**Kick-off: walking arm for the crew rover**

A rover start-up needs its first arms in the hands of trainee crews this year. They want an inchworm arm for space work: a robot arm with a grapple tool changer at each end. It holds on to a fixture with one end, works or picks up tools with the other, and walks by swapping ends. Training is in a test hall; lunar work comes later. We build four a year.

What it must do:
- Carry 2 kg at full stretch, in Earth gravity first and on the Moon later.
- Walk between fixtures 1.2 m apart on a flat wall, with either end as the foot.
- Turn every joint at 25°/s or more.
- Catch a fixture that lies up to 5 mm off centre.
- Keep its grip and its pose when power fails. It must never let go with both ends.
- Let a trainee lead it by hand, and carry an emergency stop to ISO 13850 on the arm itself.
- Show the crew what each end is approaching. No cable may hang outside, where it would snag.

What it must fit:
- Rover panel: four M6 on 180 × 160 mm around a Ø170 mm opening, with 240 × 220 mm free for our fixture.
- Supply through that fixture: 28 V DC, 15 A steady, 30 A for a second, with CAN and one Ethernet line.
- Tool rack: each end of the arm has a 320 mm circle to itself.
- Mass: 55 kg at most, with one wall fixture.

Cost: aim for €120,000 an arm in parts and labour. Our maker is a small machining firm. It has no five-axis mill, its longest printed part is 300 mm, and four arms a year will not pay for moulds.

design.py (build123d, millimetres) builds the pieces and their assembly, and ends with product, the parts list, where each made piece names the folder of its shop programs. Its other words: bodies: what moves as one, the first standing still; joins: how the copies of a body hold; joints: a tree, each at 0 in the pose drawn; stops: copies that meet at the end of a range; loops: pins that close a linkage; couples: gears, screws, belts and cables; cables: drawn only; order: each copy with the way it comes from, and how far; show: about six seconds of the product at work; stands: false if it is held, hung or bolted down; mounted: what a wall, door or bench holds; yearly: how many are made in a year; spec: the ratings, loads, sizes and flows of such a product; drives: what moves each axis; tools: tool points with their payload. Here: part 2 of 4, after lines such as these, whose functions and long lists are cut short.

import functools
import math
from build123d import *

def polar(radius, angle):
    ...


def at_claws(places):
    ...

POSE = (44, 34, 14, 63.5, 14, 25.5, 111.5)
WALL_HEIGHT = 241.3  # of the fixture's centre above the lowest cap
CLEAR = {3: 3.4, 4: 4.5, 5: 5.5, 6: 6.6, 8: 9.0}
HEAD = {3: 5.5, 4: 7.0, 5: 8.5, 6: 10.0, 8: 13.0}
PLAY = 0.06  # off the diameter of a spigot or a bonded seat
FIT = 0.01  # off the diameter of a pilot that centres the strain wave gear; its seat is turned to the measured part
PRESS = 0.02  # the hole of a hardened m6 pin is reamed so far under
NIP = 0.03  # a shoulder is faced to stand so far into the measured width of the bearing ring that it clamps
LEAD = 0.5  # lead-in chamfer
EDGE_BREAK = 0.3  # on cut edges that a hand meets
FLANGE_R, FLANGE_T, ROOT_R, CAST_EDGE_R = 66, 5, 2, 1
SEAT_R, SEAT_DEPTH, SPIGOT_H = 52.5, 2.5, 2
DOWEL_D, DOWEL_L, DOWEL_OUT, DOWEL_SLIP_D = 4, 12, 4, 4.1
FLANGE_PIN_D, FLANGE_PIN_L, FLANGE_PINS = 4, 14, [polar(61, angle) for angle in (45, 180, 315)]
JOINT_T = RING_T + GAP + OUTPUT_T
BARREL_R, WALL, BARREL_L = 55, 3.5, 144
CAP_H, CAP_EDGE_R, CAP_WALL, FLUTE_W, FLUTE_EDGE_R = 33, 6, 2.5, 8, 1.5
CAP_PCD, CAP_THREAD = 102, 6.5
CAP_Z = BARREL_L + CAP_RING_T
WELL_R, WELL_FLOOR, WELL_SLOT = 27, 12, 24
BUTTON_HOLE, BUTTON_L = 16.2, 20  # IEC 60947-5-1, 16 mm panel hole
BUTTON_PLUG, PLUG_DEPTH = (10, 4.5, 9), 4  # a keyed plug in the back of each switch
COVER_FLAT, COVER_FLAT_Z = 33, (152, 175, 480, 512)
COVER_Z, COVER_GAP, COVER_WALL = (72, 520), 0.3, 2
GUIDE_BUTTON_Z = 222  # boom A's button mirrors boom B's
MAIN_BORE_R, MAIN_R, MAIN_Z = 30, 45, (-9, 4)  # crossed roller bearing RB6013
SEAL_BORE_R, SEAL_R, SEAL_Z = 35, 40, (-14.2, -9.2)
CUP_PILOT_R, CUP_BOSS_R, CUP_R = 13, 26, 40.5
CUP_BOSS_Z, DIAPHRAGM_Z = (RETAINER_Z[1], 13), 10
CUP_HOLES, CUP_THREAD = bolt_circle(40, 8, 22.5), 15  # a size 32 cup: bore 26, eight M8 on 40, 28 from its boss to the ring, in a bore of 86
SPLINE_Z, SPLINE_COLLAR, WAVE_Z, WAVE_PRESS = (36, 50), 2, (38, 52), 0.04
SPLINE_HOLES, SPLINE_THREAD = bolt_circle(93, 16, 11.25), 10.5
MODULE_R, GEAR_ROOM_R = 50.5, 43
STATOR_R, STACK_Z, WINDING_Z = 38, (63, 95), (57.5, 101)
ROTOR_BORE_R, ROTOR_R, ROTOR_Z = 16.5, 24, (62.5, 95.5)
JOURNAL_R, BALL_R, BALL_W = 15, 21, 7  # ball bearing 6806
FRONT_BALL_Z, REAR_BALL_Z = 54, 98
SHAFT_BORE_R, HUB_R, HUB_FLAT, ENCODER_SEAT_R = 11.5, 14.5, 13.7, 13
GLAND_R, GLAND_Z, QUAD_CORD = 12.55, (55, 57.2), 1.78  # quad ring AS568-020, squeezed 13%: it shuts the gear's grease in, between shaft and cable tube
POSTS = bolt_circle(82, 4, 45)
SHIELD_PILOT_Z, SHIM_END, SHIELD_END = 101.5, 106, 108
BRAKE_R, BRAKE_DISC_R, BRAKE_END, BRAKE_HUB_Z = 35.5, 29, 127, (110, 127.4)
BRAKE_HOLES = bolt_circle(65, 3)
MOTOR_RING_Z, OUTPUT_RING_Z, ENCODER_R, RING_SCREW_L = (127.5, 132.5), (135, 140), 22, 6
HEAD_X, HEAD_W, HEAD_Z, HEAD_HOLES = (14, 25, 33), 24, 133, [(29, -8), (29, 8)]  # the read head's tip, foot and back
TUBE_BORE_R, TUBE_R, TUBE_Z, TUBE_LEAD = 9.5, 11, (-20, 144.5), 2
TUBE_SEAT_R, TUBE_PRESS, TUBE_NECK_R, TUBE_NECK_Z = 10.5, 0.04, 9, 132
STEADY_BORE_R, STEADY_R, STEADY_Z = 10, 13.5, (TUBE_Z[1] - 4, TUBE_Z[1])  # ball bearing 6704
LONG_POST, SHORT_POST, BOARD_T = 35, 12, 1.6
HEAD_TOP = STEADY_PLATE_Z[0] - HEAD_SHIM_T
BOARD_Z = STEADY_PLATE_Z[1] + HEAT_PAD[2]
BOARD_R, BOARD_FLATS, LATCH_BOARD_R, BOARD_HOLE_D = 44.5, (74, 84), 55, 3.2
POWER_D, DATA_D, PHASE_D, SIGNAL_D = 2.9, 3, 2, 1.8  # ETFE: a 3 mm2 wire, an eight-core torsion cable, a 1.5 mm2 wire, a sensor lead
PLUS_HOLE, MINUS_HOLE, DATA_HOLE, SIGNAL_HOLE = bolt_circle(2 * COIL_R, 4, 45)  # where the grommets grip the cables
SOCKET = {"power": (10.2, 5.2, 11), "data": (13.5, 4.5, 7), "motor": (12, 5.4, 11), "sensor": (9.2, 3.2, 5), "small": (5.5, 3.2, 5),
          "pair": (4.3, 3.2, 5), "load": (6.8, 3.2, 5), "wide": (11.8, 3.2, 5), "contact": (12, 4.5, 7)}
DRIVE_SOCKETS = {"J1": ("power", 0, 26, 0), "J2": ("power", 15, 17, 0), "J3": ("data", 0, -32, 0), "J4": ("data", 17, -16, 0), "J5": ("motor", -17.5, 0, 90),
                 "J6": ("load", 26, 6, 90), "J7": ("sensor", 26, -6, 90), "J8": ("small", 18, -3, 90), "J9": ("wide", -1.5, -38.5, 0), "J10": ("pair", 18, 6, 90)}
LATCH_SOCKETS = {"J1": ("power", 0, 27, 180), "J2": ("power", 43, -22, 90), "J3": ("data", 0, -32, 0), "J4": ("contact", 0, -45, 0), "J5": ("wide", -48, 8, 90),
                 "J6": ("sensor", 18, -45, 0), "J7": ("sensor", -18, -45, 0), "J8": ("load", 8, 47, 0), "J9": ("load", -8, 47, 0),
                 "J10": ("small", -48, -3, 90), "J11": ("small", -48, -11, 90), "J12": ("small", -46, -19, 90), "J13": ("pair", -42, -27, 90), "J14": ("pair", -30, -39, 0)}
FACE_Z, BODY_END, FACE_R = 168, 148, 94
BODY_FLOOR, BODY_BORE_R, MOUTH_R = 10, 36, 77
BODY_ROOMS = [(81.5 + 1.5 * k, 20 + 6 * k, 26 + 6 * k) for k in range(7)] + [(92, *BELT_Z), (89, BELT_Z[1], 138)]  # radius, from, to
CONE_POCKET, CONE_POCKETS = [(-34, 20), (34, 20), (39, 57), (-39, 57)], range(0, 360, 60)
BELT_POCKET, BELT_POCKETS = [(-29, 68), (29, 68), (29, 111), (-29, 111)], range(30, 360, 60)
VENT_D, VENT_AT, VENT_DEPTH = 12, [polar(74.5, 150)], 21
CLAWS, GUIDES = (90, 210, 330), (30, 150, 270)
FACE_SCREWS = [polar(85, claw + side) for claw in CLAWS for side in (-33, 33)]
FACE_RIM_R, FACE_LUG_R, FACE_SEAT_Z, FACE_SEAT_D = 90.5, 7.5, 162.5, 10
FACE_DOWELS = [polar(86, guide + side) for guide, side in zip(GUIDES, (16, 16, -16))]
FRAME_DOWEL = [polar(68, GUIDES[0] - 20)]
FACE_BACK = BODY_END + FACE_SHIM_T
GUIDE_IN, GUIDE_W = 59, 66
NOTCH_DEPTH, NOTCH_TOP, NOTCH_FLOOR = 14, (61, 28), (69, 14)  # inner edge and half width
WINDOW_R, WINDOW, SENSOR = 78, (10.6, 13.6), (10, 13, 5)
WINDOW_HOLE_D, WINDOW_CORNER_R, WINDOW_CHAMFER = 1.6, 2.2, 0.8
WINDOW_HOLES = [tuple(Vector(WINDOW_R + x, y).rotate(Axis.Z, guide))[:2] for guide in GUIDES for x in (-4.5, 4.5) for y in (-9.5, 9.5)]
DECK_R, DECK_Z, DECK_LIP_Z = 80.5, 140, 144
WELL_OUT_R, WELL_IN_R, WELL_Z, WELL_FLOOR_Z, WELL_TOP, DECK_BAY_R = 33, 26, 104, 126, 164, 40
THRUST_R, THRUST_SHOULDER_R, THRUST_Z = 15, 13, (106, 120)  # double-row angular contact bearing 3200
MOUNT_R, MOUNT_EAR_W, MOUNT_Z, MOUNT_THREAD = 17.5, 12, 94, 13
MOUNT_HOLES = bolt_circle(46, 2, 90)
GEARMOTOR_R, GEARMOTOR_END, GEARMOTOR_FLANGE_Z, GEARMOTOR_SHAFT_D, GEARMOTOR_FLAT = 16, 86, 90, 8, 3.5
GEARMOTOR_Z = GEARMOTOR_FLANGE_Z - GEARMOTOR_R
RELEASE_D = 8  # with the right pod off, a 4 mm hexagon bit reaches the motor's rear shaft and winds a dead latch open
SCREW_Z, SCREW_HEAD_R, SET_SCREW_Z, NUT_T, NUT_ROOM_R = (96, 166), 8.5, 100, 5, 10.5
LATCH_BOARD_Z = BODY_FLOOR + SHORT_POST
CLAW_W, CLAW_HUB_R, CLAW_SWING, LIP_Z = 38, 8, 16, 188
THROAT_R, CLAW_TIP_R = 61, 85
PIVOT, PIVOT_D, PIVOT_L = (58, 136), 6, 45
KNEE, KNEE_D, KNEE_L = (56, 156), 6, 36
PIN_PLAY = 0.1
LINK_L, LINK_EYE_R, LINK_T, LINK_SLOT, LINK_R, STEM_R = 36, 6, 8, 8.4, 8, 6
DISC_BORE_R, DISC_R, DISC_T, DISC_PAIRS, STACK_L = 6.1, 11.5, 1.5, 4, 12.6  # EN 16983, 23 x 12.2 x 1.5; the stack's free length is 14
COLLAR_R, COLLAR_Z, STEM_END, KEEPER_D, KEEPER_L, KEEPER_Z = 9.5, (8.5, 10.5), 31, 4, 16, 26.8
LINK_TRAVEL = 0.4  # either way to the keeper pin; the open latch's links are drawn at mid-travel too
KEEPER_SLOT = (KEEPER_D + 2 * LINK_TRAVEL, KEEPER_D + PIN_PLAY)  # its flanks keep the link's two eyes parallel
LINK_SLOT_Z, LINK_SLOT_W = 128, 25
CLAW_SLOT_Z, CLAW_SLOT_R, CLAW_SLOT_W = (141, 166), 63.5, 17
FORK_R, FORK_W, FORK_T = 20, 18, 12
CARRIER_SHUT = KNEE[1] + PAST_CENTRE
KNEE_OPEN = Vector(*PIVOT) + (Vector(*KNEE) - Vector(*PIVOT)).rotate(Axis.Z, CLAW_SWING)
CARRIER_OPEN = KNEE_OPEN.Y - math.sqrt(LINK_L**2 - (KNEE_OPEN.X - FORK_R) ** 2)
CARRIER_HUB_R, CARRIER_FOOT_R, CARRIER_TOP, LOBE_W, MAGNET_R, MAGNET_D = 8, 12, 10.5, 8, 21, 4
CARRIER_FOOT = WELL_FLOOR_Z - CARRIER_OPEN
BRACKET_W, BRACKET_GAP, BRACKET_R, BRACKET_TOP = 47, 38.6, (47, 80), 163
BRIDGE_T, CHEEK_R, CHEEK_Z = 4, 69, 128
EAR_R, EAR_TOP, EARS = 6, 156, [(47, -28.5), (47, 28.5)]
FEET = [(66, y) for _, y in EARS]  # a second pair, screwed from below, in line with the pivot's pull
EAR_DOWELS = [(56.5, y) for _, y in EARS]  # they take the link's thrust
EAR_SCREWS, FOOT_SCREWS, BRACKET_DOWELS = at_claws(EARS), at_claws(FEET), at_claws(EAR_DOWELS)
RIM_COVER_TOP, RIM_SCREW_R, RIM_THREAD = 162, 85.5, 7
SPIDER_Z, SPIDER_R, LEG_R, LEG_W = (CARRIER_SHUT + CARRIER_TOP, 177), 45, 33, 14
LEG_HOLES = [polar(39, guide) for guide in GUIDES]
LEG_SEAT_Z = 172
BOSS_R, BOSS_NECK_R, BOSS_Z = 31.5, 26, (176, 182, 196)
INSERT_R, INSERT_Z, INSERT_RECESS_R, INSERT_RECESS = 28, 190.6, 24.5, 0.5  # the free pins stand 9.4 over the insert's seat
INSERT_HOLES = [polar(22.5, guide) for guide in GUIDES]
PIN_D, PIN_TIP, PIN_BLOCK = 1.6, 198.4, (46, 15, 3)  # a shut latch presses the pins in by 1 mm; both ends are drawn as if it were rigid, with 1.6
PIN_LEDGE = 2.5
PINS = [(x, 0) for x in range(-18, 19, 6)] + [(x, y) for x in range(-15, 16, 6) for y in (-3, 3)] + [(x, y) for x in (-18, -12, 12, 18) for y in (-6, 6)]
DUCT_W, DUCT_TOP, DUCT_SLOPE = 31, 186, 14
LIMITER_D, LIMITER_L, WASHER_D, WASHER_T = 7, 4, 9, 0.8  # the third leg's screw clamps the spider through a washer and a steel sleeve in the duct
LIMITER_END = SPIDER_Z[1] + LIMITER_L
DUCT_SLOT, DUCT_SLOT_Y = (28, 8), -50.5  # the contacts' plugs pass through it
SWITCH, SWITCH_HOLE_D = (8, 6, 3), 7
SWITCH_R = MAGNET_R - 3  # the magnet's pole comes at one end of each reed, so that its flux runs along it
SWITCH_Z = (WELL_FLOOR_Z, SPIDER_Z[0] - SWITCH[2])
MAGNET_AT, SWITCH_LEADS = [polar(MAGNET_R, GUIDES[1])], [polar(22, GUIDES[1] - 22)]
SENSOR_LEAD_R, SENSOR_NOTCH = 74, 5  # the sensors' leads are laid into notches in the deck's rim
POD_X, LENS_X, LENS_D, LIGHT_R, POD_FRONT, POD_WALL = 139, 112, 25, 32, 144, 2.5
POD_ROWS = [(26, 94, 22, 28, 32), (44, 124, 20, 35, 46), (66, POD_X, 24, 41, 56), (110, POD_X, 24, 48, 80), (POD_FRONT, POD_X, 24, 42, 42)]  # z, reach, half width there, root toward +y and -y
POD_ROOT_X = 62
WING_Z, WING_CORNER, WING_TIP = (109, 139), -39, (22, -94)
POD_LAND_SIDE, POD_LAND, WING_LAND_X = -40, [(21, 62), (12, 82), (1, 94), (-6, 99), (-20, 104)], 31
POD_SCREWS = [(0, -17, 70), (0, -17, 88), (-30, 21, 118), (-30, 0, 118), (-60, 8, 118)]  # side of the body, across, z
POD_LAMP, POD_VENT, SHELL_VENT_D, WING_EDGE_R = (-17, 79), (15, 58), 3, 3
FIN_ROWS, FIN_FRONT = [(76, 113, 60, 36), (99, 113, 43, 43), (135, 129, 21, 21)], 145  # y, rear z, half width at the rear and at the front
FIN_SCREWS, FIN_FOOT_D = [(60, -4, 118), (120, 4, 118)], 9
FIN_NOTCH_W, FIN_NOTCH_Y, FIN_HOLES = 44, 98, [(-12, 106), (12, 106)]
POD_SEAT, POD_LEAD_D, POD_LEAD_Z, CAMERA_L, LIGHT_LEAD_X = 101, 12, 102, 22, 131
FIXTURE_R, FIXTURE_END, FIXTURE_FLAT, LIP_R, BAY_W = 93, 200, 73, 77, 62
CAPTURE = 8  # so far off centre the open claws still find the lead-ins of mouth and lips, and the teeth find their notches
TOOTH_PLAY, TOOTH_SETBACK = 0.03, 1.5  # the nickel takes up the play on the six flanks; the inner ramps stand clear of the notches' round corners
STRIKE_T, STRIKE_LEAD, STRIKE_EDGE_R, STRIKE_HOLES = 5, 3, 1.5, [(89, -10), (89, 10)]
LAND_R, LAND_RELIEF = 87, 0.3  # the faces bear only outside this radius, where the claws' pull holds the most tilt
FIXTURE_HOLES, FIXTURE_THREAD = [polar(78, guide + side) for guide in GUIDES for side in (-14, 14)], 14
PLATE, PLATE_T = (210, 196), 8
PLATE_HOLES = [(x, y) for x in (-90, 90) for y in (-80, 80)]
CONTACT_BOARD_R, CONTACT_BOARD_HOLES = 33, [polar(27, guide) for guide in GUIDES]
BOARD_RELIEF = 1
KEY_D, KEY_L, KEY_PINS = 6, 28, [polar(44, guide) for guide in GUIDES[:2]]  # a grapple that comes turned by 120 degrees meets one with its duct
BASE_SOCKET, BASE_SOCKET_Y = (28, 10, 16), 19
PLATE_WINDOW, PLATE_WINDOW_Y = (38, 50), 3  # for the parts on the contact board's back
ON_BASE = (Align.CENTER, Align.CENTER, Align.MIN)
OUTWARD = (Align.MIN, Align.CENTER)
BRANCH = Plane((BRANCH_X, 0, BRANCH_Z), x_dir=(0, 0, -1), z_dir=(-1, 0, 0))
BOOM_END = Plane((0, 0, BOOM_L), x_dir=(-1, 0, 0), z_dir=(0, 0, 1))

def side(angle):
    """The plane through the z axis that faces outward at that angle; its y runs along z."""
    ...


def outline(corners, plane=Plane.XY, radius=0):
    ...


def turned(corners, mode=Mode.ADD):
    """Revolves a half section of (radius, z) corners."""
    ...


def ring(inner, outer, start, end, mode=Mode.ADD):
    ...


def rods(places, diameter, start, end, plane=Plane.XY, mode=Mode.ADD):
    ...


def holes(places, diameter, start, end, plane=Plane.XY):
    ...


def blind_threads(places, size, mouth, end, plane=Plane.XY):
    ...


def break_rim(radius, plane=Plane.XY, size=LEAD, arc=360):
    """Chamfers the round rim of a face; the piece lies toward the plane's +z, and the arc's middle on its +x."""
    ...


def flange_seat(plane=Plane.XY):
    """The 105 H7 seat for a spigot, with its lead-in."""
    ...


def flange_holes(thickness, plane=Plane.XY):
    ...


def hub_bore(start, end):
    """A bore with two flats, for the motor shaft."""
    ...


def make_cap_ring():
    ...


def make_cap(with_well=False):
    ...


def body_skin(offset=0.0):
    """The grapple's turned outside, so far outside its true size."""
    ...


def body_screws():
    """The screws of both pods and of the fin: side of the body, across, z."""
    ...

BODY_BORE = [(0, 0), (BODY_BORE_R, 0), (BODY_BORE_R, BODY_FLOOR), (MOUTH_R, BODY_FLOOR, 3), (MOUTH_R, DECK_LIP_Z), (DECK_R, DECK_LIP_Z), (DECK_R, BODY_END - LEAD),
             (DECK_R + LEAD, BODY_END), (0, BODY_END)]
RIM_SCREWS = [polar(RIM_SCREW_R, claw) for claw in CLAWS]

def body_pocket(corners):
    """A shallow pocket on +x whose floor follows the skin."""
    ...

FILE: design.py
def make_grapple_body():
    with BuildPart() as part:
        add(body_skin())
        for pocket, angles in ((body_pocket(CONE_POCKET), CONE_POCKETS), (body_pocket(BELT_POCKET), BELT_POCKETS)):
            with PolarLocations(0, len(angles), angles[0]):
                add(pocket, mode=Mode.SUBTRACT)
        turned(BODY_BORE, Mode.SUBTRACT)
        for radius, start, end in BODY_ROOMS:
            ring(0, radius, start, end, Mode.SUBTRACT)
        flange_seat()
        break_rim(FLANGE_R, size=EDGE_BREAK)
        break_rim(FACE_R, Plane.XY.offset(BODY_END).reverse(), EDGE_BREAK)
        flange_holes(BODY_FLOOR)
        holes(POSTS, 3, 0, BODY_FLOOR)
        holes(VENT_AT, VENT_D, 0, VENT_DEPTH)
        holes(FACE_SCREWS, 5, BODY_ROOMS[-1][2], BODY_END)
        holes(FACE_DOWELS, DOWEL_D - PRESS, BODY_ROOMS[-1][2], BODY_END)
        blind_threads(RIM_SCREWS, 3, BODY_END, BODY_END - RIM_THREAD)
        for angle, across, z in body_screws():
            holes([(across, z)], 3, MOUTH_R, POD_SEAT, side(angle))
        for angle in (0, 180):
            holes([(0, POD_LEAD_Z)], POD_LEAD_D, MOUTH_R, POD_SEAT, side(angle))
        holes([(0, GEARMOTOR_Z)], RELEASE_D, MOUTH_R, POD_SEAT, side(0))
    return part.part


def face_opening(inset=0.0):
    """The opening in the face ring: three bays for the claws between the guides and the screws' lugs."""
    with BuildSketch() as sketch:
        Circle(FACE_RIM_R - inset)
        with PolarLocations(GUIDE_IN - inset, len(GUIDES), GUIDES[0]):
            Rectangle(FACE_R, GUIDE_W + 2 * inset, align=OUTWARD, mode=Mode.SUBTRACT)
        for x, y in FACE_SCREWS:
            nearest = min((polar(FACE_R, guide) for guide in GUIDES), key=lambda p: math.dist(p, (x, y)))
            SlotCenterPoint(((x + nearest[0]) / 2, (y + nearest[1]) / 2), (x, y), 2 * (FACE_LUG_R + inset), mode=Mode.SUBTRACT)
        offset(amount=-3.2)
        offset(amount=3.2)
    return sketch.sketch


def notch(angle, play=0.0, setback=0.0):
    """A guide notch with three ramps; a little smaller, it is the fixture's tooth."""
    sections = []
    for z, (edge, half) in ((FACE_Z - NOTCH_DEPTH, NOTCH_FLOOR), (FACE_Z, NOTCH_TOP)):
        near, far, half = edge + setback, FACE_R + 5, half - play
        sections.append(outline([(near, -half), (far, -half), (far, half), (near, half)], Plane.XY.rotated((0, 0, angle)).offset(z)))
    return sections


FACE_RING = [(0, FACE_BACK), (FACE_R, FACE_BACK), (FACE_R, FACE_Z, 0.8), (0, FACE_Z)]


def sensor_windows():
    with BuildSketch() as sketch:
        with PolarLocations(WINDOW_R, len(GUIDES), GUIDES[0]):
            RectangleRounded(*WINDOW, WINDOW_CORNER_R)
    return sketch.sketch


def make_face_ring():
    with BuildPart() as part:
        turned(FACE_RING)
        extrude(face_opening(), FACE_Z, mode=Mode.SUBTRACT)
        for guide in GUIDES:
            loft(notch(guide), mode=Mode.SUBTRACT)
        extrude(sensor_windows(), FACE_Z, mode=Mode.SUBTRACT)
        chamfer(part.edges(Select.LAST).group_by(Axis.Z)[-1], WINDOW_CHAMFER)
        holes(WINDOW_HOLES, WINDOW_HOLE_D, FACE_BACK, FACE_Z)
        holes(FACE_SCREWS, CLEAR[5], FACE_BACK, FACE_Z)
        holes(FACE_SCREWS, FACE_SEAT_D, FACE_SEAT_Z, FACE_Z)
        holes(FACE_DOWELS + FRAME_DOWEL, DOWEL_SLIP_D, FACE_BACK, FACE_BACK + DOWEL_OUT + 1)
    return part.part


def make_face_shim():
    with BuildPart() as part:
        ring(0, FACE_R - 0.2, BODY_END, FACE_BACK)
        for opening in (face_opening(), sensor_windows()):
            extrude(opening, FACE_Z, mode=Mode.SUBTRACT)
        holes(FACE_SCREWS, CLEAR[5], BODY_END, FACE_BACK)
        holes(FACE_DOWELS + FRAME_DOWEL, CLEAR[4], BODY_END, FACE_BACK)
    return part.part


LATCH_FRAME = [
    (THRUST_R, WELL_Z, LEAD), (WELL_OUT_R - 4, WELL_Z, 1), (WELL_OUT_R - 4, THRUST_Z[1]), (WELL_OUT_R, THRUST_Z[1] + 4), (WELL_OUT_R, DECK_Z), (MOUTH_R - 0.3, DECK_Z, LEAD),
    (MOUTH_R - 0.3, DECK_LIP_Z), (DECK_R - PLAY / 2, DECK_LIP_Z, LEAD), (DECK_R - PLAY / 2, BODY_END), (LEG_R - PLAY / 2, BODY_END), (LEG_R - PLAY / 2, WELL_TOP, 1),
    (WELL_IN_R, WELL_TOP, LEAD), (WELL_IN_R, WELL_FLOOR_Z), (NUT_ROOM_R, WELL_FLOOR_Z), (NUT_ROOM_R, THRUST_Z[1] + 1), (THRUST_SHOULDER_R, THRUST_Z[1] + 1),
    (THRUST_SHOULDER_R, THRUST_Z[1]), (THRUST_R, THRUST_Z[1])]


def make_latch_frame():
    """A deck for the brackets round a well, whose slotted wall guides the carrier and centres the spider; the well's floor is the open stop."""
    with BuildPart() as part:
        turned(LATCH_FRAME)
        with BuildSketch(Plane.XY.offset(DECK_Z)):
            with PolarLocations(DECK_BAY_R, len(CLAWS), CLAWS[0]):
                RectangleRounded(DECK_R, BRACKET_W + 0.4, 5.5, align=OUTWARD)
            with PolarLocations(SENSOR_LEAD_R + 5, len(GUIDES), GUIDES[0]):
                SlotCenterToCenter(10, SENSOR_NOTCH)
            with Locations((0, DUCT_SLOT_Y)):
                SlotOverall(*DUCT_SLOT)
        extrude(amount=BODY_END - DECK_Z, mode=Mode.SUBTRACT)
        with BuildSketch(Plane.XY.offset(LINK_SLOT_Z)):
            with PolarLocations(FORK_R, len(CLAWS), CLAWS[0]):
                Rectangle(LINK_L, LINK_SLOT_W, align=OUTWARD)
        extrude(amount=WELL_TOP - LINK_SLOT_Z, mode=Mode.SUBTRACT)
        holes(EAR_SCREWS, 5, DECK_Z, BODY_END)
        holes(FOOT_SCREWS, CLEAR[5], DECK_Z, BODY_END)
        holes(FRAME_DOWEL + BRACKET_DOWELS, DOWEL_D - PRESS, DECK_Z, BODY_END)
        holes(LEG_HOLES, 4, DECK_Z, BODY_END)
        holes(SWITCH_LEADS, SWITCH_HOLE_D, WELL_Z, WELL_FLOOR_Z)
        blind_threads(MOUNT_HOLES, 5, WELL_Z, WELL_Z + MOUNT_THREAD)
    return part.part


def mount_outline(z):
    """The gear motor's two-eared flange."""
    with BuildSketch(Plane.XY.offset(z)) as sketch:
        Circle(MOUNT_R)
        SlotCenterPoint((0, 0), MOUNT_HOLES[0], MOUNT_EAR_W)
        fillet([v for v in sketch.vertices() if 1 < abs(v.Y) < MOUNT_R], 5.5)
    return sketch.sketch


def make_motor_mount():
    """A spacer that centres the gear motor and clamps the bearing."""
    top = THRUST_Z[0] + NIP
    with BuildPart() as part:
        extrude(mount_outline(MOUNT_Z), WELL_Z - MOUNT_Z)
        turned([(0, WELL_Z), (THRUST_R - PLAY / 2, WELL_Z), (THRUST_R - PLAY / 2, top, 0.3), (0, top)])
        holes([(0, 0)], 2 * THRUST_SHOULDER_R, MOUNT_Z, top)
        holes(MOUNT_HOLES, CLEAR[5], MOUNT_Z, WELL_Z)
        holes([(0, SET_SCREW_Z)], CLEAR[5], 0, MOUNT_R, side(180))
    return part.part


LATCH_SCREW = [(0, SCREW_Z[0]), (SCREW_HEAD_R, SCREW_Z[0], LEAD), (SCREW_HEAD_R, THRUST_Z[0], LEAD), (5, THRUST_Z[0]), (5, SCREW_Z[1], 1), (0, SCREW_Z[1])]
SCREW_BORE_DEPTH = 7.5


def make_latch_screw():
    with BuildPart() as part:
        turned(LATCH_SCREW)
        holes([(0, 0)], GEARMOTOR_SHAFT_D + PIN_PLAY, SCREW_Z[0], SCREW_Z[0] + SCREW_BORE_DEPTH)
        holes([(0, SET_SCREW_Z)], 5, 0, SCREW_HEAD_R, side(180))
    return part.part


def make_latch_carrier():
    """The latch screw's nut; its three lobes slide in the frame's well and keep side loads off the screw. z = 0 at its pins."""
    with BuildPart() as part:
        with BuildSketch() as plan:
            with PolarLocations(0, len(GUIDES), GUIDES[0]):
                Rectangle(WELL_OUT_R, LOBE_W, align=OUTWARD)
            Circle(WELL_IN_R - PIN_PLAY / 2, mode=Mode.INTERSECT)
            with PolarLocations(0, len(CLAWS), CLAWS[0]):
                Rectangle(FORK_R + LINK_EYE_R, FORK_W, align=OUTWARD)
            fillet(plan.vertices().sort_by_distance((0, 0))[:6], 2.6)
            with PolarLocations(CARRIER_FOOT_R + 0.2, len(CLAWS), CLAWS[0]):
                RectangleRounded(FORK_R, LINK_SLOT, 2.6, align=OUTWARD, mode=Mode.SUBTRACT)
        extrude(plan.sketch, FORK_T / 2, both=True)
        ring(0, CARRIER_HUB_R, 0, CARRIER_TOP)
        ring(0, CARRIER_FOOT_R, CARRIER_FOOT, 0)
        holes([(0, 0)], 10, CARRIER_FOOT, CARRIER_TOP)
        holes(MAGNET_AT, MAGNET_D + PIN_PLAY, -FORK_T, FORK_T)
        for claw in CLAWS:
            holes([(FORK_R, 0)], KNEE_D - PRESS, -FORK_W / 2, FORK_W / 2, side(claw - 90))
    return part.part


TOGGLE_LINK = [(0, -LINK_EYE_R), (LINK_EYE_R, -LINK_EYE_R, 2.5), (LINK_EYE_R, COLLAR_Z[0]), (COLLAR_R, COLLAR_Z[0], 0.3), (COLLAR_R, COLLAR_Z[1], 0.3),
               (STEM_R, COLLAR_Z[1]), (STEM_R, STEM_END, LEAD), (0, STEM_END)]


def make_toggle_link():
    """Eye, collar and a stem for springs and sleeve; z = 0 at the fork's pin."""
    with BuildPart() as part:
        turned(TOGGLE_LINK)
        with Locations((0, LINK_T, -LINK_EYE_R), (0, -LINK_T, -LINK_EYE_R)):
            Box(2 * LINK_R, LINK_T, COLLAR_Z[0] + LINK_EYE_R, align=ON_BASE, mode=Mode.SUBTRACT)
        holes([(0, 0)], KNEE_D + PIN_PLAY, -LINK_R, LINK_R, Plane.XZ)
        with BuildSketch(Plane.XZ):
            with Locations((0, KEEPER_Z)):
                SlotOverall(*KEEPER_SLOT, rotation=90)
        extrude(amount=LINK_R, both=True, mode=Mode.SUBTRACT)
    return part.part


SLEEVE_MOUTH, SLEEVE_FLOOR, SLEEVE_END = COLLAR_Z[1] + STACK_L, STEM_END + LINK_TRAVEL, LINK_L + 5.5
LINK_SLEEVE = [(STEM_R + PIN_PLAY / 2, SLEEVE_MOUTH), (LINK_R, SLEEVE_MOUTH, 0.3), (LINK_R, SLEEVE_END, 2), (0, SLEEVE_END), (0, SLEEVE_FLOOR),
               (STEM_R + PIN_PLAY / 2, SLEEVE_FLOOR)]


def make_link_sleeve():
    with BuildPart() as part:
        turned(LINK_SLEEVE)
        holes([(0, LINK_L)], KNEE_D + PIN_PLAY, -LINK_R, LINK_R, Plane.XZ)
        holes([(0, KEEPER_Z)], KEEPER_D, -LINK_R, LINK_R, Plane.XZ)
    return part.part


def make_claw():
    back, front = PIVOT[0] - CLAW_HUB_R, PIVOT[0] + CLAW_HUB_R
    neck, throat, tip, heel, nape = (THROAT_R, 176), (THROAT_R, LIP_Z), (CLAW_TIP_R, LIP_Z), (48, 191), (back, 172)
    with BuildPart() as part:
        with BuildSketch(Plane.XZ) as profile:
            with BuildLine():
                Polyline((front, PIVOT[1]), (front, BRACKET_TOP), neck, throat, tip, (CLAW_TIP_R, 191.5), (77, 196), heel, nape, (back, PIVOT[1]))
                CenterArc(PIVOT, CLAW_HUB_R, 180, 180)
            make_face()
            for corner, radius in ((throat, 8.5), (neck, 14), (nape, 20), (heel, 1.5), (tip, 1)):
                fillet(profile.vertices().sort_by_distance(corner)[0], radius)
        extrude(amount=CLAW_W / 2, both=True)
        with BuildSketch(Plane.YZ.offset(CLAW_SLOT_R)):
            with Locations((0, sum(CLAW_SLOT_Z) / 2)):
                RectangleRounded(CLAW_SLOT_W, CLAW_SLOT_Z[1] - CLAW_SLOT_Z[0], 5.2)
        extrude(amount=-2 * CLAW_HUB_R, mode=Mode.SUBTRACT)
        holes([PIVOT], PIVOT_D + PIN_PLAY, -CLAW_W, CLAW_W, Plane.XZ)
        holes([KNEE], KNEE_D - PRESS, -CLAW_W, CLAW_W, Plane.XZ)
    return part.part


def make_claw_bracket():
    inner, outer = BRACKET_R
    with BuildPart() as part:
        with BuildSketch(Plane.XY.offset(BODY_END)):
            with Locations((inner - EAR_R, 0)):
                RectangleRounded(outer - inner + EAR_R, BRACKET_W, 3, align=OUTWARD)
            with Locations((EAR_DOWELS[0][0], 0)):
                RectangleRounded(FEET[0][0] - EARS[0][0] + 2 * EAR_R, 2 * (EARS[1][1] + EAR_R), EAR_R)
            offset(amount=3.2)
            offset(amount=-3.2)
        extrude(amount=EAR_TOP - BODY_END)
        with BuildSketch(Plane.XY.offset(EAR_TOP)):
            with Locations((PIVOT[0], 0)):
                RectangleRounded(outer - PIVOT[0], BRACKET_W, 3, align=OUTWARD)
        extrude(amount=BRACKET_TOP - EAR_TOP)
        with Locations((inner, 0, CHEEK_Z)):
            Box(CHEEK_R - inner, BRACKET_W, BODY_END - CHEEK_Z, align=(Align.MIN, Align.CENTER, Align.MIN))
        with BuildSketch():
            RectangleRounded(2 * (outer - BRIDGE_T), BRACKET_GAP, 3.2)
        extrude(amount=FACE_Z, mode=Mode.SUBTRACT)
        holes(EARS, CLEAR[5], BODY_END, EAR_TOP)
        holes(FEET, 5, BODY_END, EAR_TOP)
        holes(EAR_DOWELS, DOWEL_SLIP_D, BODY_END, BODY_END + DOWEL_OUT + 1)
        holes([PIVOT], PIVOT_D - PRESS, -BRACKET_W, BRACKET_W, Plane.XZ)
    return part.part


def make_rim_cover():
    with BuildPart() as part:
        with BuildSketch(Plane.XY.offset(BODY_END)):
            add(face_opening(0.4), rotation=-CLAWS[0])
            with Locations((PIVOT[0] + 1, 0)):
                Rectangle(FACE_R, 2 * FACE_R, align=OUTWARD, mode=Mode.INTERSECT)
            RectangleRounded(2 * BRACKET_R[1] + 0.8, BRACKET_W + 0.8, 3, mode=Mode.SUBTRACT)
        extrude(amount=RIM_COVER_TOP - BODY_END)
        Box(2 * (FEET[0][0] + EAR_R + 4), 2 * FACE_R, EAR_TOP + 0.4, align=ON_BASE, mode=Mode.SUBTRACT)
        holes([(RIM_SCREW_R, 0)], CLEAR[3], BODY_END, RIM_COVER_TOP)
    return part.part


def make_contact_spider():
    with BuildPart() as part:
        with BuildSketch(Plane.XY.offset(BODY_END)) as plan:
            with PolarLocations(0, len(GUIDES), GUIDES[0]):
                Rectangle(SPIDER_R, LEG_W, align=OUTWARD)
            fillet(plan.vertices().sort_by_distance((0, 0))[:3], 5.5)
            fillet(plan.vertices().sort_by_distance((0, 0))[-6:], 2)
        extrude(amount=SPIDER_Z[1] - BODY_END)
        ring(0, LEG_R, BODY_END, SPIDER_Z[0], Mode.SUBTRACT)
        ring(0, BOSS_NECK_R + 0.1, BOSS_Z[0], SPIDER_Z[1], Mode.SUBTRACT)
        holes(LEG_HOLES, CLEAR[4], BODY_END, SPIDER_Z[1])
        holes(LEG_HOLES[:2], HEAD[4] + 1, LEG_SEAT_Z, SPIDER_Z[1])
        holes(INSERT_HOLES, 3, *SPIDER_Z)
    return part.part


CONTACT_BOSS = [(7, BOSS_Z[0]), (BOSS_NECK_R, BOSS_Z[0], 0.3), (BOSS_NECK_R, BOSS_Z[1]), (BOSS_R, BOSS_Z[1], LEAD), (BOSS_R, BOSS_Z[2], 1), (INSERT_R, BOSS_Z[2], LEAD),
                (INSERT_R, INSERT_Z), (7, INSERT_Z)]


def make_contact_boss():
    with BuildPart() as part:
        turned(CONTACT_BOSS)
        for floor, length in ((INSERT_Z - PIN_BLOCK[2], PIN_BLOCK[0] + 2), (BOSS_Z[0], PIN_BLOCK[0] - 2 * PIN_LEDGE)):
            with BuildSketch(Plane.XY.offset(floor)):
                RectangleRounded(length, PIN_BLOCK[1] + 1.5, 3.2)
            extrude(amount=INSERT_Z - floor, mode=Mode.SUBTRACT)
        holes(INSERT_HOLES, CLEAR[3], BOSS_Z[0], INSERT_Z)
    return part.part


CONTACT_INSERT = [(0, INSERT_Z), (INSERT_R - 0.1, INSERT_Z, LEAD), (INSERT_R - 0.1, BOSS_Z[2], LEAD), (0, BOSS_Z[2])]
INSERT_SEAT_Z = BOSS_Z[2] - 3


def make_contact_insert():
    with BuildPart() as part:
        turned(CONTACT_INSERT)
        ring(0, INSERT_RECESS_R, BOSS_Z[2] - INSERT_RECESS, BOSS_Z[2], Mode.SUBTRACT)
        holes(PINS, PIN_D + PIN_PLAY, INSERT_Z, BOSS_Z[2])
        holes(INSERT_HOLES, CLEAR[3], INSERT_Z, BOSS_Z[2])
        holes(INSERT_HOLES, HEAD[3] + 0.5, INSERT_SEAT_Z, BOSS_Z[2])
    return part.part


def make_cable_duct():
    """Covers the contacts' leads and the spider's leg on +x."""
    near, far, wall = BOSS_R + 0.5, GUIDE_IN - 1, 2
    with BuildPart() as part:
        extrude(outline([(near, BODY_END), (far, BODY_END), (far, DUCT_TOP, DUCT_SLOPE), (near, DUCT_TOP)], Plane.XZ), DUCT_W / 2, both=True)
        extrude(outline([(near, BODY_END), (far - wall, BODY_END), (far - wall, DUCT_TOP - wall, DUCT_SLOPE - 1), (near, DUCT_TOP - wall)], Plane.XZ), DUCT_W / 2 - wall, both=True,
                mode=Mode.SUBTRACT)
        screw = [(math.hypot(*LEG_HOLES[0]), 0)]
        rods(screw, WASHER_D + 4, SPIDER_Z[1], DUCT_TOP - wall + 0.2)
        holes(screw, LIMITER_D + 0.4, SPIDER_Z[1], DUCT_TOP)
        holes(screw, WASHER_D + 0.6, LIMITER_END, DUCT_TOP)
    return part.part


def pod_form(inset):
    """The camera's nacelle and its wing, so far inside the skin."""
    with BuildPart() as wing:
        with BuildSketch(Plane.XY.offset(WING_Z[0] + inset)):
            with BuildLine():
                edge = CenterArc((0, 0), POD_X - 0.5 - inset, -8, WING_CORNER + 8 + inset / 3)
                Polyline(edge @ 1, (WING_TIP[0], WING_TIP[1] + inset), (POD_ROOT_X, -30), edge @ 0)
            make_face()
        extrude(amount=WING_Z[1] - WING_Z[0] - 2 * inset)
        fillet(wing.edges().filter_by(GeomType.CIRCLE).sort_by(Axis.Z)[-1], WING_EDGE_R - inset)
        split(bisect_by=Plane((WING_TIP[0], 0, WING_Z[0] + 1), z_dir=(-1, 0, 2)).offset(-inset), keep=Keep.BOTTOM)
    with BuildPart() as part:
        sections = []
        for z, reach, half, upper, lower in POD_ROWS:
            level = Plane.XY.offset(min(max(z, POD_ROWS[0][0] + 2 * inset), POD_FRONT - inset))
            reach, half = reach - inset * (1 if reach == POD_X else 1.5), half - inset
            sections.append(outline([(POD_ROOT_X, inset * 1.3 - lower), (reach, -half, 3), (reach, half, 3), (POD_ROOT_X, upper - inset * 1.3)], level))
        loft(sections, ruled=True)
        add(wing.part)
    return part.part


def fin_form(inset):
    with BuildPart() as part:
        sections = []
        for y, rear, heel, half in FIN_ROWS:
            heel, half, rear, front = heel - 1.2 * inset, half - 1.2 * inset, rear + 1.1 * inset, FIN_FRONT - inset
            sections.append(outline([(-heel, rear, 1), (heel, rear, 1), (half, front, 1.5), (-half, front, 1.5)], side(90).offset(min(y, FIN_ROWS[-1][0] - inset))))
        loft(sections, ruled=True)
        for angle, across, z in [] if inset else FIN_SCREWS:
            rods([(across, z)], FIN_FOOT_D, FACE_R, POD_SEAT, side(angle))
    return part.part


def body_shell(form, screws):
    """A printed shell on the grapple's body, with a sunk boss for each screw."""
    with BuildPart() as room:
        add(form(POD_WALL))
        for angle, across, z in screws:
            holes([(across, z)], 10, MOUTH_R, POD_X, side(angle))
    with BuildPart() as part:
        add(form(0))
        add(room.part, mode=Mode.SUBTRACT)
        add(body_skin(0.02), mode=Mode.SUBTRACT)
        for angle, across, z in screws:
            holes([(across, z)], CLEAR[3], MOUTH_R, POD_SEAT, side(angle))
            holes([(across, z)], HEAD[3] + 0.7, POD_SEAT, POD_X + 1, side(angle))
    return part.part


@functools.cache
def make_right_pod():
    with BuildPart() as part:
        add(body_shell(pod_form, POD_SCREWS))
        (_, low), (far, high) = POD_LAND[0], POD_LAND[-1]
        feather = outline(POD_LAND + [(far - POD_WALL, high), (far - POD_WALL, low)], side(POD_LAND_SIDE))
        extrude(feather, POD_SEAT, dir=side(POD_LAND_SIDE).z_dir, mode=Mode.SUBTRACT)
        split(bisect_by=Plane.YZ.offset(WING_LAND_X))
        lens, floor = [(LENS_X, 0)], POD_FRONT - CAMERA_L
        rods(lens, LENS_D + 4, floor - 2, POD_FRONT)
        holes(lens, LENS_D, floor, POD_FRONT)
        holes(lens, LENS_D - 6, floor - 2, POD_FRONT)
        holes([(LIGHT_LEAD_X, 0)], 3, POD_FRONT - POD_WALL, POD_FRONT)
        holes([POD_LAMP], HEAD[3] + 0.7, POD_X - 4, POD_X, side(0))
        holes([POD_VENT], SHELL_VENT_D, LENS_X, POD_X, side(0))
    return part.part


def make_left_pod():
    with BuildPart() as part:
        add(make_right_pod())
        mirror(about=Plane.YZ, mode=Mode.REPLACE)
    return part.part


def make_fin():
    with BuildPart() as part:
        add(body_shell(fin_form, FIN_SCREWS))
        with Locations((0, 0, FIN_FRONT - POD_WALL)):
            Box(FIN_NOTCH_W, 2 * FIN_NOTCH_Y, POD_WALL, align=ON_BASE, mode=Mode.SUBTRACT)
        holes(FIN_HOLES, SHELL_VENT_D, 0, FIN_ROWS[-1][1])
    return part.part


# ---- Wall fixture


def fixture_opening():
    """Six flats, with a recess for each claw."""
    with BuildSketch() as sketch:
        Circle(FIXTURE_R)
        for radius, angles in ((NOTCH_TOP[0] + TOOTH_SETBACK, GUIDES), (FIXTURE_FLAT, CLAWS)):
            with PolarLocations(radius, len(angles), angles[0]):
                Rectangle(FACE_R, 2 * FACE_R, align=OUTWARD, mode=Mode.SUBTRACT)
        with PolarLocations(0, len(CLAWS), CLAWS[0]):
            Rectangle(LIP_R + STRIKE_LEAD, CLAW_W + 2 * CAPTURE, align=OUTWARD)
        offset(amount=-5.5)
        offset(amount=5.5)
    return sketch.sketch


def face_relief():
    """The fixture's face inside its land, from tooth to tooth."""
    with BuildSketch(Plane.XY.offset(FACE_Z)) as sketch:
        Circle(LAND_R)
        with PolarLocations(GUIDE_IN, len(GUIDES), GUIDES[0]):
            Rectangle(FACE_R, 2 * NOTCH_TOP[1] + 0.4, align=OUTWARD, mode=Mode.SUBTRACT)
        offset(amount=-3.2)
        offset(amount=3.2)
    return sketch.sketch


TOOTH_TIP_Z, BAY_Z = FACE_Z - NOTCH_DEPTH + 1, LIP_Z - STRIKE_T

def make_fixture_ring():
    with BuildPart() as part:
        ring(0, FIXTURE_R, FACE_Z, FIXTURE_END)
        for guide in GUIDES:
            loft(notch(guide, TOOTH_PLAY, TOOTH_SETBACK))
        ring(0, FIXTURE_R, TOOTH_TIP_Z, FIXTURE_END, Mode.INTERSECT)
        extrude(fixture_opening(), FIXTURE_END, mode=Mode.SUBTRACT)
        with BuildSketch(Plane.XY.offset(BAY_Z)):
            with PolarLocations(0, len(CLAWS), CLAWS[0]):
                Rectangle(FACE_R, BAY_W, align=OUTWARD)
        extrude(amount=FIXTURE_END - BAY_Z, mode=Mode.SUBTRACT)
        extrude(face_relief(), LAND_RELIEF, mode=Mode.SUBTRACT)
        blind_threads(at_claws(STRIKE_HOLES), 3, BAY_Z, BAY_Z - CAP_THREAD)
        blind_threads(FIXTURE_HOLES, 6, FIXTURE_END, FIXTURE_END - FIXTURE_THREAD)
    return part.part


def make_strike_plate():
    """The hardened lip that a claw hooks behind, rounded where the hook rides on"""
    with BuildPart() as part:
        with BuildSketch(Plane.XY.offset(BAY_Z)) as plan:
            Circle(FIXTURE_R)
            with Locations((LIP_R, 0)):
                Rectangle(FIXTURE_R, BAY_W - 0.4, align=OUTWARD, mode=Mode.INTERSECT)
            fillet(plan.vertices(), 2)
        extrude(amount=STRIKE_T)
        with BuildSketch(Plane.XZ) as profile:
            Polygon((LIP_R, LIP_Z), (LIP_R, BAY_Z + STRIKE_LEAD), (LIP_R + STRIKE_LEAD, BAY_Z), (FACE_R, BAY_Z), (FACE_R, LIP_Z), align=None)
            fillet(profile.vertices().sort_by_distance((LIP_R, LIP_Z))[0], STRIKE_EDGE_R)
        extrude(amount=BAY_W, both=True, mode=Mode.INTERSECT)
        holes(STRIKE_HOLES, CLEAR[3], BAY_Z, LIP_Z)
    return part.part


def make_wall_plate():
    with BuildPart() as part:
        with BuildSketch(Plane.XY.offset(FIXTURE_END)):
            RectangleRounded(*PLATE, 10)
            with Locations((0, PLATE_WINDOW_Y)):
                RectangleRounded(*PLATE_WINDOW, 5.5, mode=Mode.SUBTRACT)
        extrude(amount=PLATE_T)
        chamfer([edge for face in part.faces().filter_by(Plane.XY) for edge in face.outer_wire().edges()], LEAD)
        with BuildSketch(Plane.XY.offset(FIXTURE_END)):  # keeps the contact board's copper off the plate
            Circle(CONTACT_BOARD_R)
            for x, y in CONTACT_BOARD_HOLES:
                SlotCenterPoint((1.5 * x, 1.5 * y), (x, y), 7, mode=Mode.SUBTRACT)
            offset(amount=-3.2)
            offset(amount=3.2)
        extrude(amount=BOARD_RELIEF, mode=Mode.SUBTRACT)
        holes(KEY_PINS, KEY_D - PRESS, FIXTURE_END, FIXTURE_END + PLATE_T)
        holes(FIXTURE_HOLES + PLATE_HOLES, CLEAR[6], FIXTURE_END, FIXTURE_END + PLATE_T)
        holes(CONTACT_BOARD_HOLES, 3, FIXTURE_END, FIXTURE_END + PLATE_T)
    return part.part


def make_contact_board():
    with BuildPart() as part:
        Cylinder(CONTACT_BOARD_R, BOARD_T, align=ON_BASE)
        holes(CONTACT_BOARD_HOLES, BOARD_HOLE_D, 0, BOARD_T)
    return part.part


# ---- Bought parts


def make_ring(inner, outer, start, end, edge=0.3):
    with BuildPart() as part:
        turned([(r, z, edge) if r else (r, z) for r, z in ((inner, start), (outer, start), (outer, end), (inner, end))])
    return part.part


def make_races(inner, outer, start, end):
    """A bearing's outer and inner ring; the row of balls or rollers is a ridge on the inner one."""
    races, middle, half = [], (start + end) / 2, (outer - inner) / 4
    for seat, gap in ((outer, PLAY / 2), (inner, 0)):
        land = (inner + outer) / 2 + gap
        with BuildPart() as part:
            turned([(seat, start, 0.3), (land, start), (land, middle - half), (land + half, middle), (land, middle + half), (land, end), (seat, end, 0.3)])
        races.append(part.part)
    return races


def make_block(length, width, height, corner=0.5):
    with BuildPart() as part:
        with BuildSketch():
            RectangleRounded(length, width, corner)
        extrude(amount=height)
    return part.part


@functools.cache
def make_screw(size, length):
    """ISO 4762."""
    with BuildPart() as part:
        turned([(0, -length), (size / 2, -length), (size / 2, 0), (HEAD[size] / 2, 0), (HEAD[size] / 2, size), (0, size)])
        with BuildSketch(Plane.XY.offset(size)):
            RegularPolygon({3: 2.5, 8: 6}.get(size, size - 1) / 2, 6, major_radius=False)
        extrude(amount=-size / 2, mode=Mode.SUBTRACT)
    return part.part


def make_button_screw():
    """ISO 7380 M3 x 8."""
    with BuildPart() as part:
        turned([(0, -8), (1.5, -8), (1.5, 0), (2.85, 0), (2.85, 1.65, 1.2), (0, 1.65)])
    return part.part


@functools.cache
def make_dowel(diameter, length):
    return make_ring(0, diameter / 2, 0, length)


@functools.cache
def make_post(length):
    """M3 hexagon standoff, male and female."""
    with BuildPart() as part:
        with BuildSketch():
            RegularPolygon(3, 6, major_radius=False)
        extrude(amount=length)
        rods([(0, 0)], 3, -10 if length == LONG_POST else -6, 0)
        holes([(0, 0)], 3, length - 7, length)
    return part.part


def make_thin_nut():
    """ISO 4035 M10."""
    with BuildPart() as part:
        with BuildSketch():
            RegularPolygon(8, 6, major_radius=False)
            Circle(5, mode=Mode.SUBTRACT)
        extrude(amount=NUT_T)
    return part.part


def make_lip_seal():
    with BuildPart() as part:
        (back, front), rim, lip = SEAL_Z, SEAL_R + 0.1, SEAL_BORE_R - 0.15
        turned([(lip + 0.8, back), (rim, back, LEAD), (rim, front), (rim - 1.5, front), (rim - 1.5, back + 1.5), (lip + 2, back + 1.5), (lip + 2, front - 1),
                (lip + 0.6, front - 1), (lip, front - 2)])
    return part.part


def make_quad_ring():
    """Drawn free: its four lips stand into the cable tube and the groove's floor."""
    lobe = QUAD_CORD / 5
    with BuildPart() as part:
        with BuildSketch(Plane.XZ):
            with Locations(((TUBE_R + GLAND_R) / 2, sum(GLAND_Z) / 2)):
                Rectangle(QUAD_CORD - 2 * lobe, QUAD_CORD - 2 * lobe)
                with GridLocations(QUAD_CORD - 2 * lobe, QUAD_CORD - 2 * lobe, 2, 2):
                    Circle(lobe)
        revolve(axis=Axis.Z)
    return part.part


def make_bush(hole, start, end):
    """A soft sleeve that lines a cable's hole."""
    return make_ring(hole / 2 - 0.6, hole / 2 + 0.1, start, end, 0.15)


def make_slot_bush():
    with BuildPart() as part:
        with BuildSketch(Plane.XY.offset(DECK_Z)):
            SlotOverall(DUCT_SLOT[0] + 0.2, DUCT_SLOT[1] + 0.2)
            SlotOverall(DUCT_SLOT[0] - 1.2, DUCT_SLOT[1] - 1.2, mode=Mode.SUBTRACT)
        extrude(amount=BODY_END - DECK_Z)
    return part.part


def make_disc_springs():
    """Pairs of discs, set against each other, as fitted."""
    pitch = STACK_L / DISC_PAIRS
    rise = pitch - 2 * DISC_T
    with BuildPart() as part:
        turned([(DISC_BORE_R, 0, 0.2), (DISC_R, 0), (DISC_R, STACK_L), (DISC_BORE_R, STACK_L, 0.2)])
        for k in range(DISC_PAIRS + 1):
            touch, gape = (DISC_R - 0.6, DISC_BORE_R) if k % 2 else (DISC_BORE_R + 0.6, DISC_R)
            turned([(touch, k * pitch), (gape, k * pitch - rise), (gape, k * pitch + rise)], Mode.SUBTRACT)
    return part.part


def make_flexspline():
    with BuildPart() as part:
        (base, top), wall = CUP_BOSS_Z, 0.7
        turned([(CUP_PILOT_R, base), (CUP_BOSS_R, base), (CUP_BOSS_R, DIAPHRAGM_Z), (CUP_R, DIAPHRAGM_Z, 1), (CUP_R, SPLINE_Z[1]), (CUP_R - wall, SPLINE_Z[1]),
                (CUP_R - wall, DIAPHRAGM_Z + wall, 0.6), (CUP_BOSS_R, DIAPHRAGM_Z + wall), (CUP_BOSS_R, top), (CUP_PILOT_R, top)])
        holes(CUP_HOLES, CLEAR[8], base, top)
    return part.part


def make_circular_spline():
    with BuildPart() as part:
        add(make_ring(CUP_R + 1, MODULE_R, *SPLINE_Z))
        add(make_ring(CUP_R + 0.2, GEAR_ROOM_R - FIT / 2, SPLINE_Z[0] - SPLINE_COLLAR, SPLINE_Z[1] + SPLINE_COLLAR))
        holes(SPLINE_HOLES, CLEAR[4], *SPLINE_Z)
    return part.part


def make_wave_generator():
    with BuildPart() as part:
        start, end = WAVE_Z
        turned([(0, start), (CUP_R - 0.9, start, LEAD), (CUP_R - 0.9, end - 2), (28, end - 2), (28, start + 4), (18, start + 4), (18, end), (0, end)])
        hub_bore(start, end)
    return part.part


def make_stator():
    with BuildPart() as part:
        add(make_ring(ROTOR_R + 0.5, STATOR_R - PLAY / 2, *STACK_Z))
        turned([(ROTOR_R + 2, WINDING_Z[0], 2), (STATOR_R - 2, WINDING_Z[0], 2), (STATOR_R - 2, WINDING_Z[1], 1), (ROTOR_R + 2, WINDING_Z[1], 2)])
    return part.part


def make_brake():
    """Friction plate, armature and coil yoke; the disc turns in the slot between the first two."""
    with BuildPart() as part:
        ring(HUB_R + 4, BRAKE_R, SHIELD_END, BRAKE_END)
        ring(0, BRAKE_DISC_R + 0.5, BRAKE_HUB_Z[0] + 0.8, BRAKE_HUB_Z[0] + 4.2, Mode.SUBTRACT)
        holes(BRAKE_HOLES, CLEAR[3], SHIELD_END, BRAKE_END)
    return part.part


def make_brake_disc():
    with BuildPart() as part:
        ring(0, HUB_R + 1.5, *BRAKE_HUB_Z)
        ring(0, BRAKE_DISC_R, BRAKE_HUB_Z[0] + 1, BRAKE_HUB_Z[0] + 4)
        hub_bore(*BRAKE_HUB_Z)
    return part.part


def make_encoder_ring(bore, start, end):
    """With a thread for its set screw on +y."""
    with BuildPart() as part:
        add(make_ring(bore, ENCODER_R, start, end))
        holes([(0, (start + end) / 2)], 3, 0, ENCODER_R, side(90))
    return part.part


def make_encoder_head():
    """A board that slides in between the two rings, on a tapped foot."""
    tip, foot, back = HEAD_X
    with BuildPart() as part:
        extrude(outline([(tip, HEAD_Z), (back, HEAD_Z), (back, HEAD_TOP), (foot, HEAD_TOP), (foot, HEAD_Z + BOARD_T), (tip, HEAD_Z + BOARD_T)], Plane.XZ), HEAD_W / 2, both=True)
        holes(HEAD_HOLES, 3, HEAD_Z + BOARD_T, HEAD_TOP)
    return part.part


def make_grommet():
    """Squeezed in its hole, it grips each cable, so that a joint's twist doesn't reach the plugs."""
    with BuildPart() as part:
        turned([(0, -4), (TUBE_BORE_R + 0.3, -4, 1), (TUBE_BORE_R + 0.3, 0), (11.5, 0), (11.5, 2, LEAD), (0, 2)])
        holes([PLUS_HOLE, MINUS_HOLE, DATA_HOLE, SIGNAL_HOLE], DATA_D + 0.1, -4, 2)  # the thin lead is sleeved up to size
    return part.part


def make_gearmotor():
    """Angle head under the flange, motor along +x, with a hexagon socket in its rear shaft."""
    with BuildPart() as part:
        ring(0, GEARMOTOR_R + 1, GEARMOTOR_Z - GEARMOTOR_R - 1, MOUNT_Z)
        rods([(0, GEARMOTOR_Z)], 2 * GEARMOTOR_R - 0.2, 0, GEARMOTOR_END, side(0))
        extrude(mount_outline(GEARMOTOR_FLANGE_Z), MOUNT_Z - GEARMOTOR_FLANGE_Z)
        turned([(0, MOUNT_Z), (THRUST_SHOULDER_R - PLAY / 2, MOUNT_Z), (THRUST_SHOULDER_R - PLAY / 2, MOUNT_Z + 1.5, LEAD), (0, MOUNT_Z + 1.5)])
        holes([(0, 0)], GEARMOTOR_SHAFT_D + PLAY, MOUNT_Z - 12, SCREW_Z[0])
        holes(MOUNT_HOLES, CLEAR[5], GEARMOTOR_FLANGE_Z, MOUNT_Z)
        with BuildSketch(side(0).offset(GEARMOTOR_END)):
            with Locations((0, GEARMOTOR_Z)):
                RegularPolygon(2, 6, major_radius=False)
        extrude(amount=-5, mode=Mode.SUBTRACT)
    return part.part


def make_gearmotor_shaft():
    with BuildPart() as part:
        ring(0, GEARMOTOR_SHAFT_D / 2, MOUNT_Z - 11.9, SET_SCREW_Z + 3)
        with Locations((-GEARMOTOR_FLAT - 1, 0, SCREW_Z[0])):
            Box(2, GEARMOTOR_SHAFT_D, SCREW_BORE_DEPTH, align=ON_BASE, mode=Mode.SUBTRACT)
    return part.part


def make_pin_block():
    with BuildPart() as part:
        with Locations((0, 0, INSERT_Z - PIN_BLOCK[2])):
            add(make_block(*PIN_BLOCK, 2))
        rods(PINS, PIN_D, INSERT_Z, PIN_TIP)
    return part.part


def make_camera():
    with BuildPart() as part:
        turned([(0, -CAMERA_L), (LENS_D / 2 - 0.1, -CAMERA_L), (LENS_D / 2 - 0.1, -5), (8, -5), (8, 0, LEAD), (6, 0), (4, -1.5), (0, -0.8)])
    return part.part


def make_ring_light():
    with BuildPart() as part:
        with BuildSketch(Plane.XY.offset(POD_FRONT)):
            with Locations((LENS_X, 0)):
                Circle(LIGHT_R)
                Circle(LENS_D / 2, mode=Mode.SUBTRACT)
            Rectangle(2 * POD_X, 2 * POD_X, mode=Mode.INTERSECT)
            Circle(FACE_R + 1, mode=Mode.SUBTRACT)
        extrude(amount=3)
    return part.part


def make_button_body(panel):
    """A 16 mm switch behind a panel whose face is z = 0, with its bezel, and a socket in its back."""
    with BuildPart() as part:
        turned([(0, -panel - BUTTON_L), (8, -panel - BUTTON_L), (8, 0), (11, 0), (11, 2), (5, 2), (5, -8), (0, -8)])
        with Locations((0, 0, -panel - BUTTON_L)):
            add(make_block(*BUTTON_PLUG[:2], PLUG_DEPTH), mode=Mode.SUBTRACT)
    return part.part


def make_button_head(radius, height):
    with BuildPart() as part:
        turned([(0, -5), (4.95, -5), (4.95, 5), (radius - 5, 5), (radius - 4, height - 6), (radius, height - 5), (radius, height - 1, 1), (0, height)])
    return part.part


# ---- Places: the chain from the wall to the free end


def across(angle):
    """From one link's flange, through a joint's rings, to the flange of the next."""
    return Pos(0, 0, -JOINT_T) * Rot(0, 0, angle) * Rot(180, 0, 0)


def spots(frames, places, z, flipped=False):
    return [frame * Pos(x, y, z) * Rot(180 * flipped, 0, 0) for frame in frames for x, y in places]


def turns(frames, angles):
    return [frame * Rot(0, 0, angle) for frame in frames for angle in angles]


AT_BRANCH, AT_BOOM_END = BRANCH.location, BOOM_END.location
END_A = Pos(0, -FIXTURE_END - PLATE_T, WALL_HEIGHT) * Rot(-90, 0, 0)
ROLL_A = END_A * across(POSE[0])
PITCH_A = ROLL_A * AT_BRANCH * across(POSE[1] + 180)
BOOM_A = PITCH_A * AT_BRANCH * across(POSE[2] + 180)
ELBOW_A = BOOM_A * AT_BOOM_END * AT_BRANCH.inverse()
ELBOW_B = ELBOW_A * across(POSE[3] + 180)
BOOM_B = ELBOW_B * AT_BRANCH * AT_BOOM_END.inverse()
PITCH_B = BOOM_B * across(POSE[4] + 180) * AT_BRANCH.inverse()
ROLL_B = PITCH_B * across(POSE[5] + 180) * AT_BRANCH.inverse()
END_B = ROLL_B * across(POSE[6])

ENDS, BOOMS = [END_A, END_B], [BOOM_A, BOOM_B]
HOUSINGS = [ROLL_A, PITCH_A, ELBOW_A, ELBOW_B, PITCH_B, ROLL_B]
MODULES = [ROLL_A, PITCH_A, BOOM_A, ELBOW_A, BOOM_B, PITCH_B, ROLL_B]
MATES = [END_A, ROLL_A * AT_BRANCH, PITCH_A * AT_BRANCH, ELBOW_B, PITCH_B * AT_BRANCH, ROLL_B * AT_BRANCH, END_B]
OUTPUTS = [mate * across(0) for mate in MATES]
BEYOND = [END_A, ROLL_A, PITCH_A, ELBOW_B, PITCH_B, ROLL_B, END_B]
OUTPUT_GROMMETS = [mate * Pos(0, 0, SPIGOT_H) * Rot(0, 0, 0 if mate is link else 180) for mate, link in zip(MATES, BEYOND)]
BOOM_ENDS = [boom * AT_BOOM_END for boom in BOOMS]
CAPS = [housing * Pos(0, 0, CAP_Z) for housing in HOUSINGS]
STOP_BUTTON = CAPS[3] * Pos(0, 0, WELL_FLOOR)
GUIDE_BUTTONS = [boom * side(90).location * Pos(0, GUIDE_BUTTON_Z, COVER_FLAT) for boom in BOOMS]
BOARDS = [(module * Pos(0, 0, BOARD_Z + BOARD_T), DRIVE_SOCKETS) for module in MODULES] + [(end * Pos(0, 0, LATCH_BOARD_Z + BOARD_T), LATCH_SOCKETS) for end in ENDS]

LATCHES = [(END_A, 0, CARRIER_SHUT, Vector(*KNEE)), (END_B, CLAW_SWING, CARRIER_OPEN, KNEE_OPEN)]
CARRIERS = [end * Pos(0, 0, height) for end, _, height, _ in LATCHES]
CLAW_PLACES = [bay * Pos(PIVOT[0], 0, PIVOT[1]) * Rot(0, -swing, 0) * Pos(-PIVOT[0], 0, -PIVOT[1]) for end, swing, _, _ in LATCHES for bay in turns([end], CLAWS)]
LINK_PLACES = [bay * Pos(FORK_R, 0, height) * Rot(0, math.degrees(math.acos((knee.Y - height) / LINK_L)), 0) for end, _, height, knee in LATCHES for bay in turns([end], CLAWS)]


def cross_pins(frames, at, diameter, length):
    return [frame * Plane.XZ.location * Pos(*at, -length / 2) * make_dowel(diameter, length) for frame in frames]


def sockets(kind):
    block = make_block(*SOCKET[kind])
    return [board * Pos(x, y) * Rot(0, 0, turn) * block for board, table in BOARDS for sort, x, y, turn in table.values() if sort == kind]


def at(frames, piece):
    return [frame * piece for frame in frames]


if __name__ == "__main__":
    cap, right_pod, left_pod, fin = make_cap(), make_right_pod(), make_left_pod(), make_fin()
    main_races, motor_races = make_races(MAIN_BORE_R, MAIN_R, *MAIN_Z), make_races(JOURNAL_R, BALL_R, 0, BALL_W)
    steady_races, latch_races = make_races(STEADY_BORE_R, STEADY_R, *STEADY_Z), make_races(5, THRUST_R, *THRUST_Z)
    dowel, button_screw, cap_ring = make_dowel(DOWEL_D, DOWEL_L), make_button_screw(), make_cap_ring()
    flange_pin = make_ring(FLANGE_PIN_D / 4, FLANGE_PIN_D / 2 + PRESS, FLANGE_T - FLANGE_PIN_L, FLANGE_T)
    cap_rings = spots(HOUSINGS, [(0, 0)], BARREL_L)
    seams = [boom * Plane.XZ.location for boom in BOOMS]
    behind_panels = spots(GUIDE_BUTTONS, [(0, 0)], -COVER_WALL) + spots([STOP_BUTTON], [(0, 0)], -CAP_WALL)
    ring_screws = [module * side(90).location * Pos(0, sum(z) / 2, seat + RING_SCREW_L)
                   for module in MODULES for seat, z in ((ENCODER_SEAT_R - PLAY / 2, MOTOR_RING_Z), (TUBE_SEAT_R - FIT / 2, OUTPUT_RING_Z))]
    balls = [module * Pos(0, 0, z) for module in MODULES for z in (FRONT_BALL_Z, REAR_BALL_Z)]
    switches = [end * Rot(0, 0, GUIDES[1]) * Pos(SWITCH_R, 0, z) for end in ENDS for z in SWITCH_Z]
    shell_screws = [end * side(angle).location * Pos(off, z, POD_SEAT) for end in ENDS for angle, off, z in body_screws()]
    assembly = Compound(children=[
        END_A * make_wall_plate(),  # Wall plate-1
        *at(spots([END_A], KEY_PINS, FIXTURE_END + PLATE_T - KEY_L), make_dowel(KEY_D, KEY_L)),  # Key pin
        END_A * make_fixture_ring(),  # Fixture ring-1
        *at(turns([END_A], CLAWS), make_strike_plate()),  # Strike plate
        *at(spots([END_A], at_claws(STRIKE_HOLES), LIP_Z), make_screw(3, 10)),  # Strike screw
        END_A * Pos(0, 0, PIN_TIP) * make_contact_board(),  # Contact board-1
        END_A * Pos(0, BASE_SOCKET_Y, FIXTURE_END) * make_block(*BASE_SOCKET),  # Base socket-1
        *at(spots([END_A], FIXTURE_HOLES, FIXTURE_END + PLATE_T), make_screw(6, 20)),  # Fixture screw
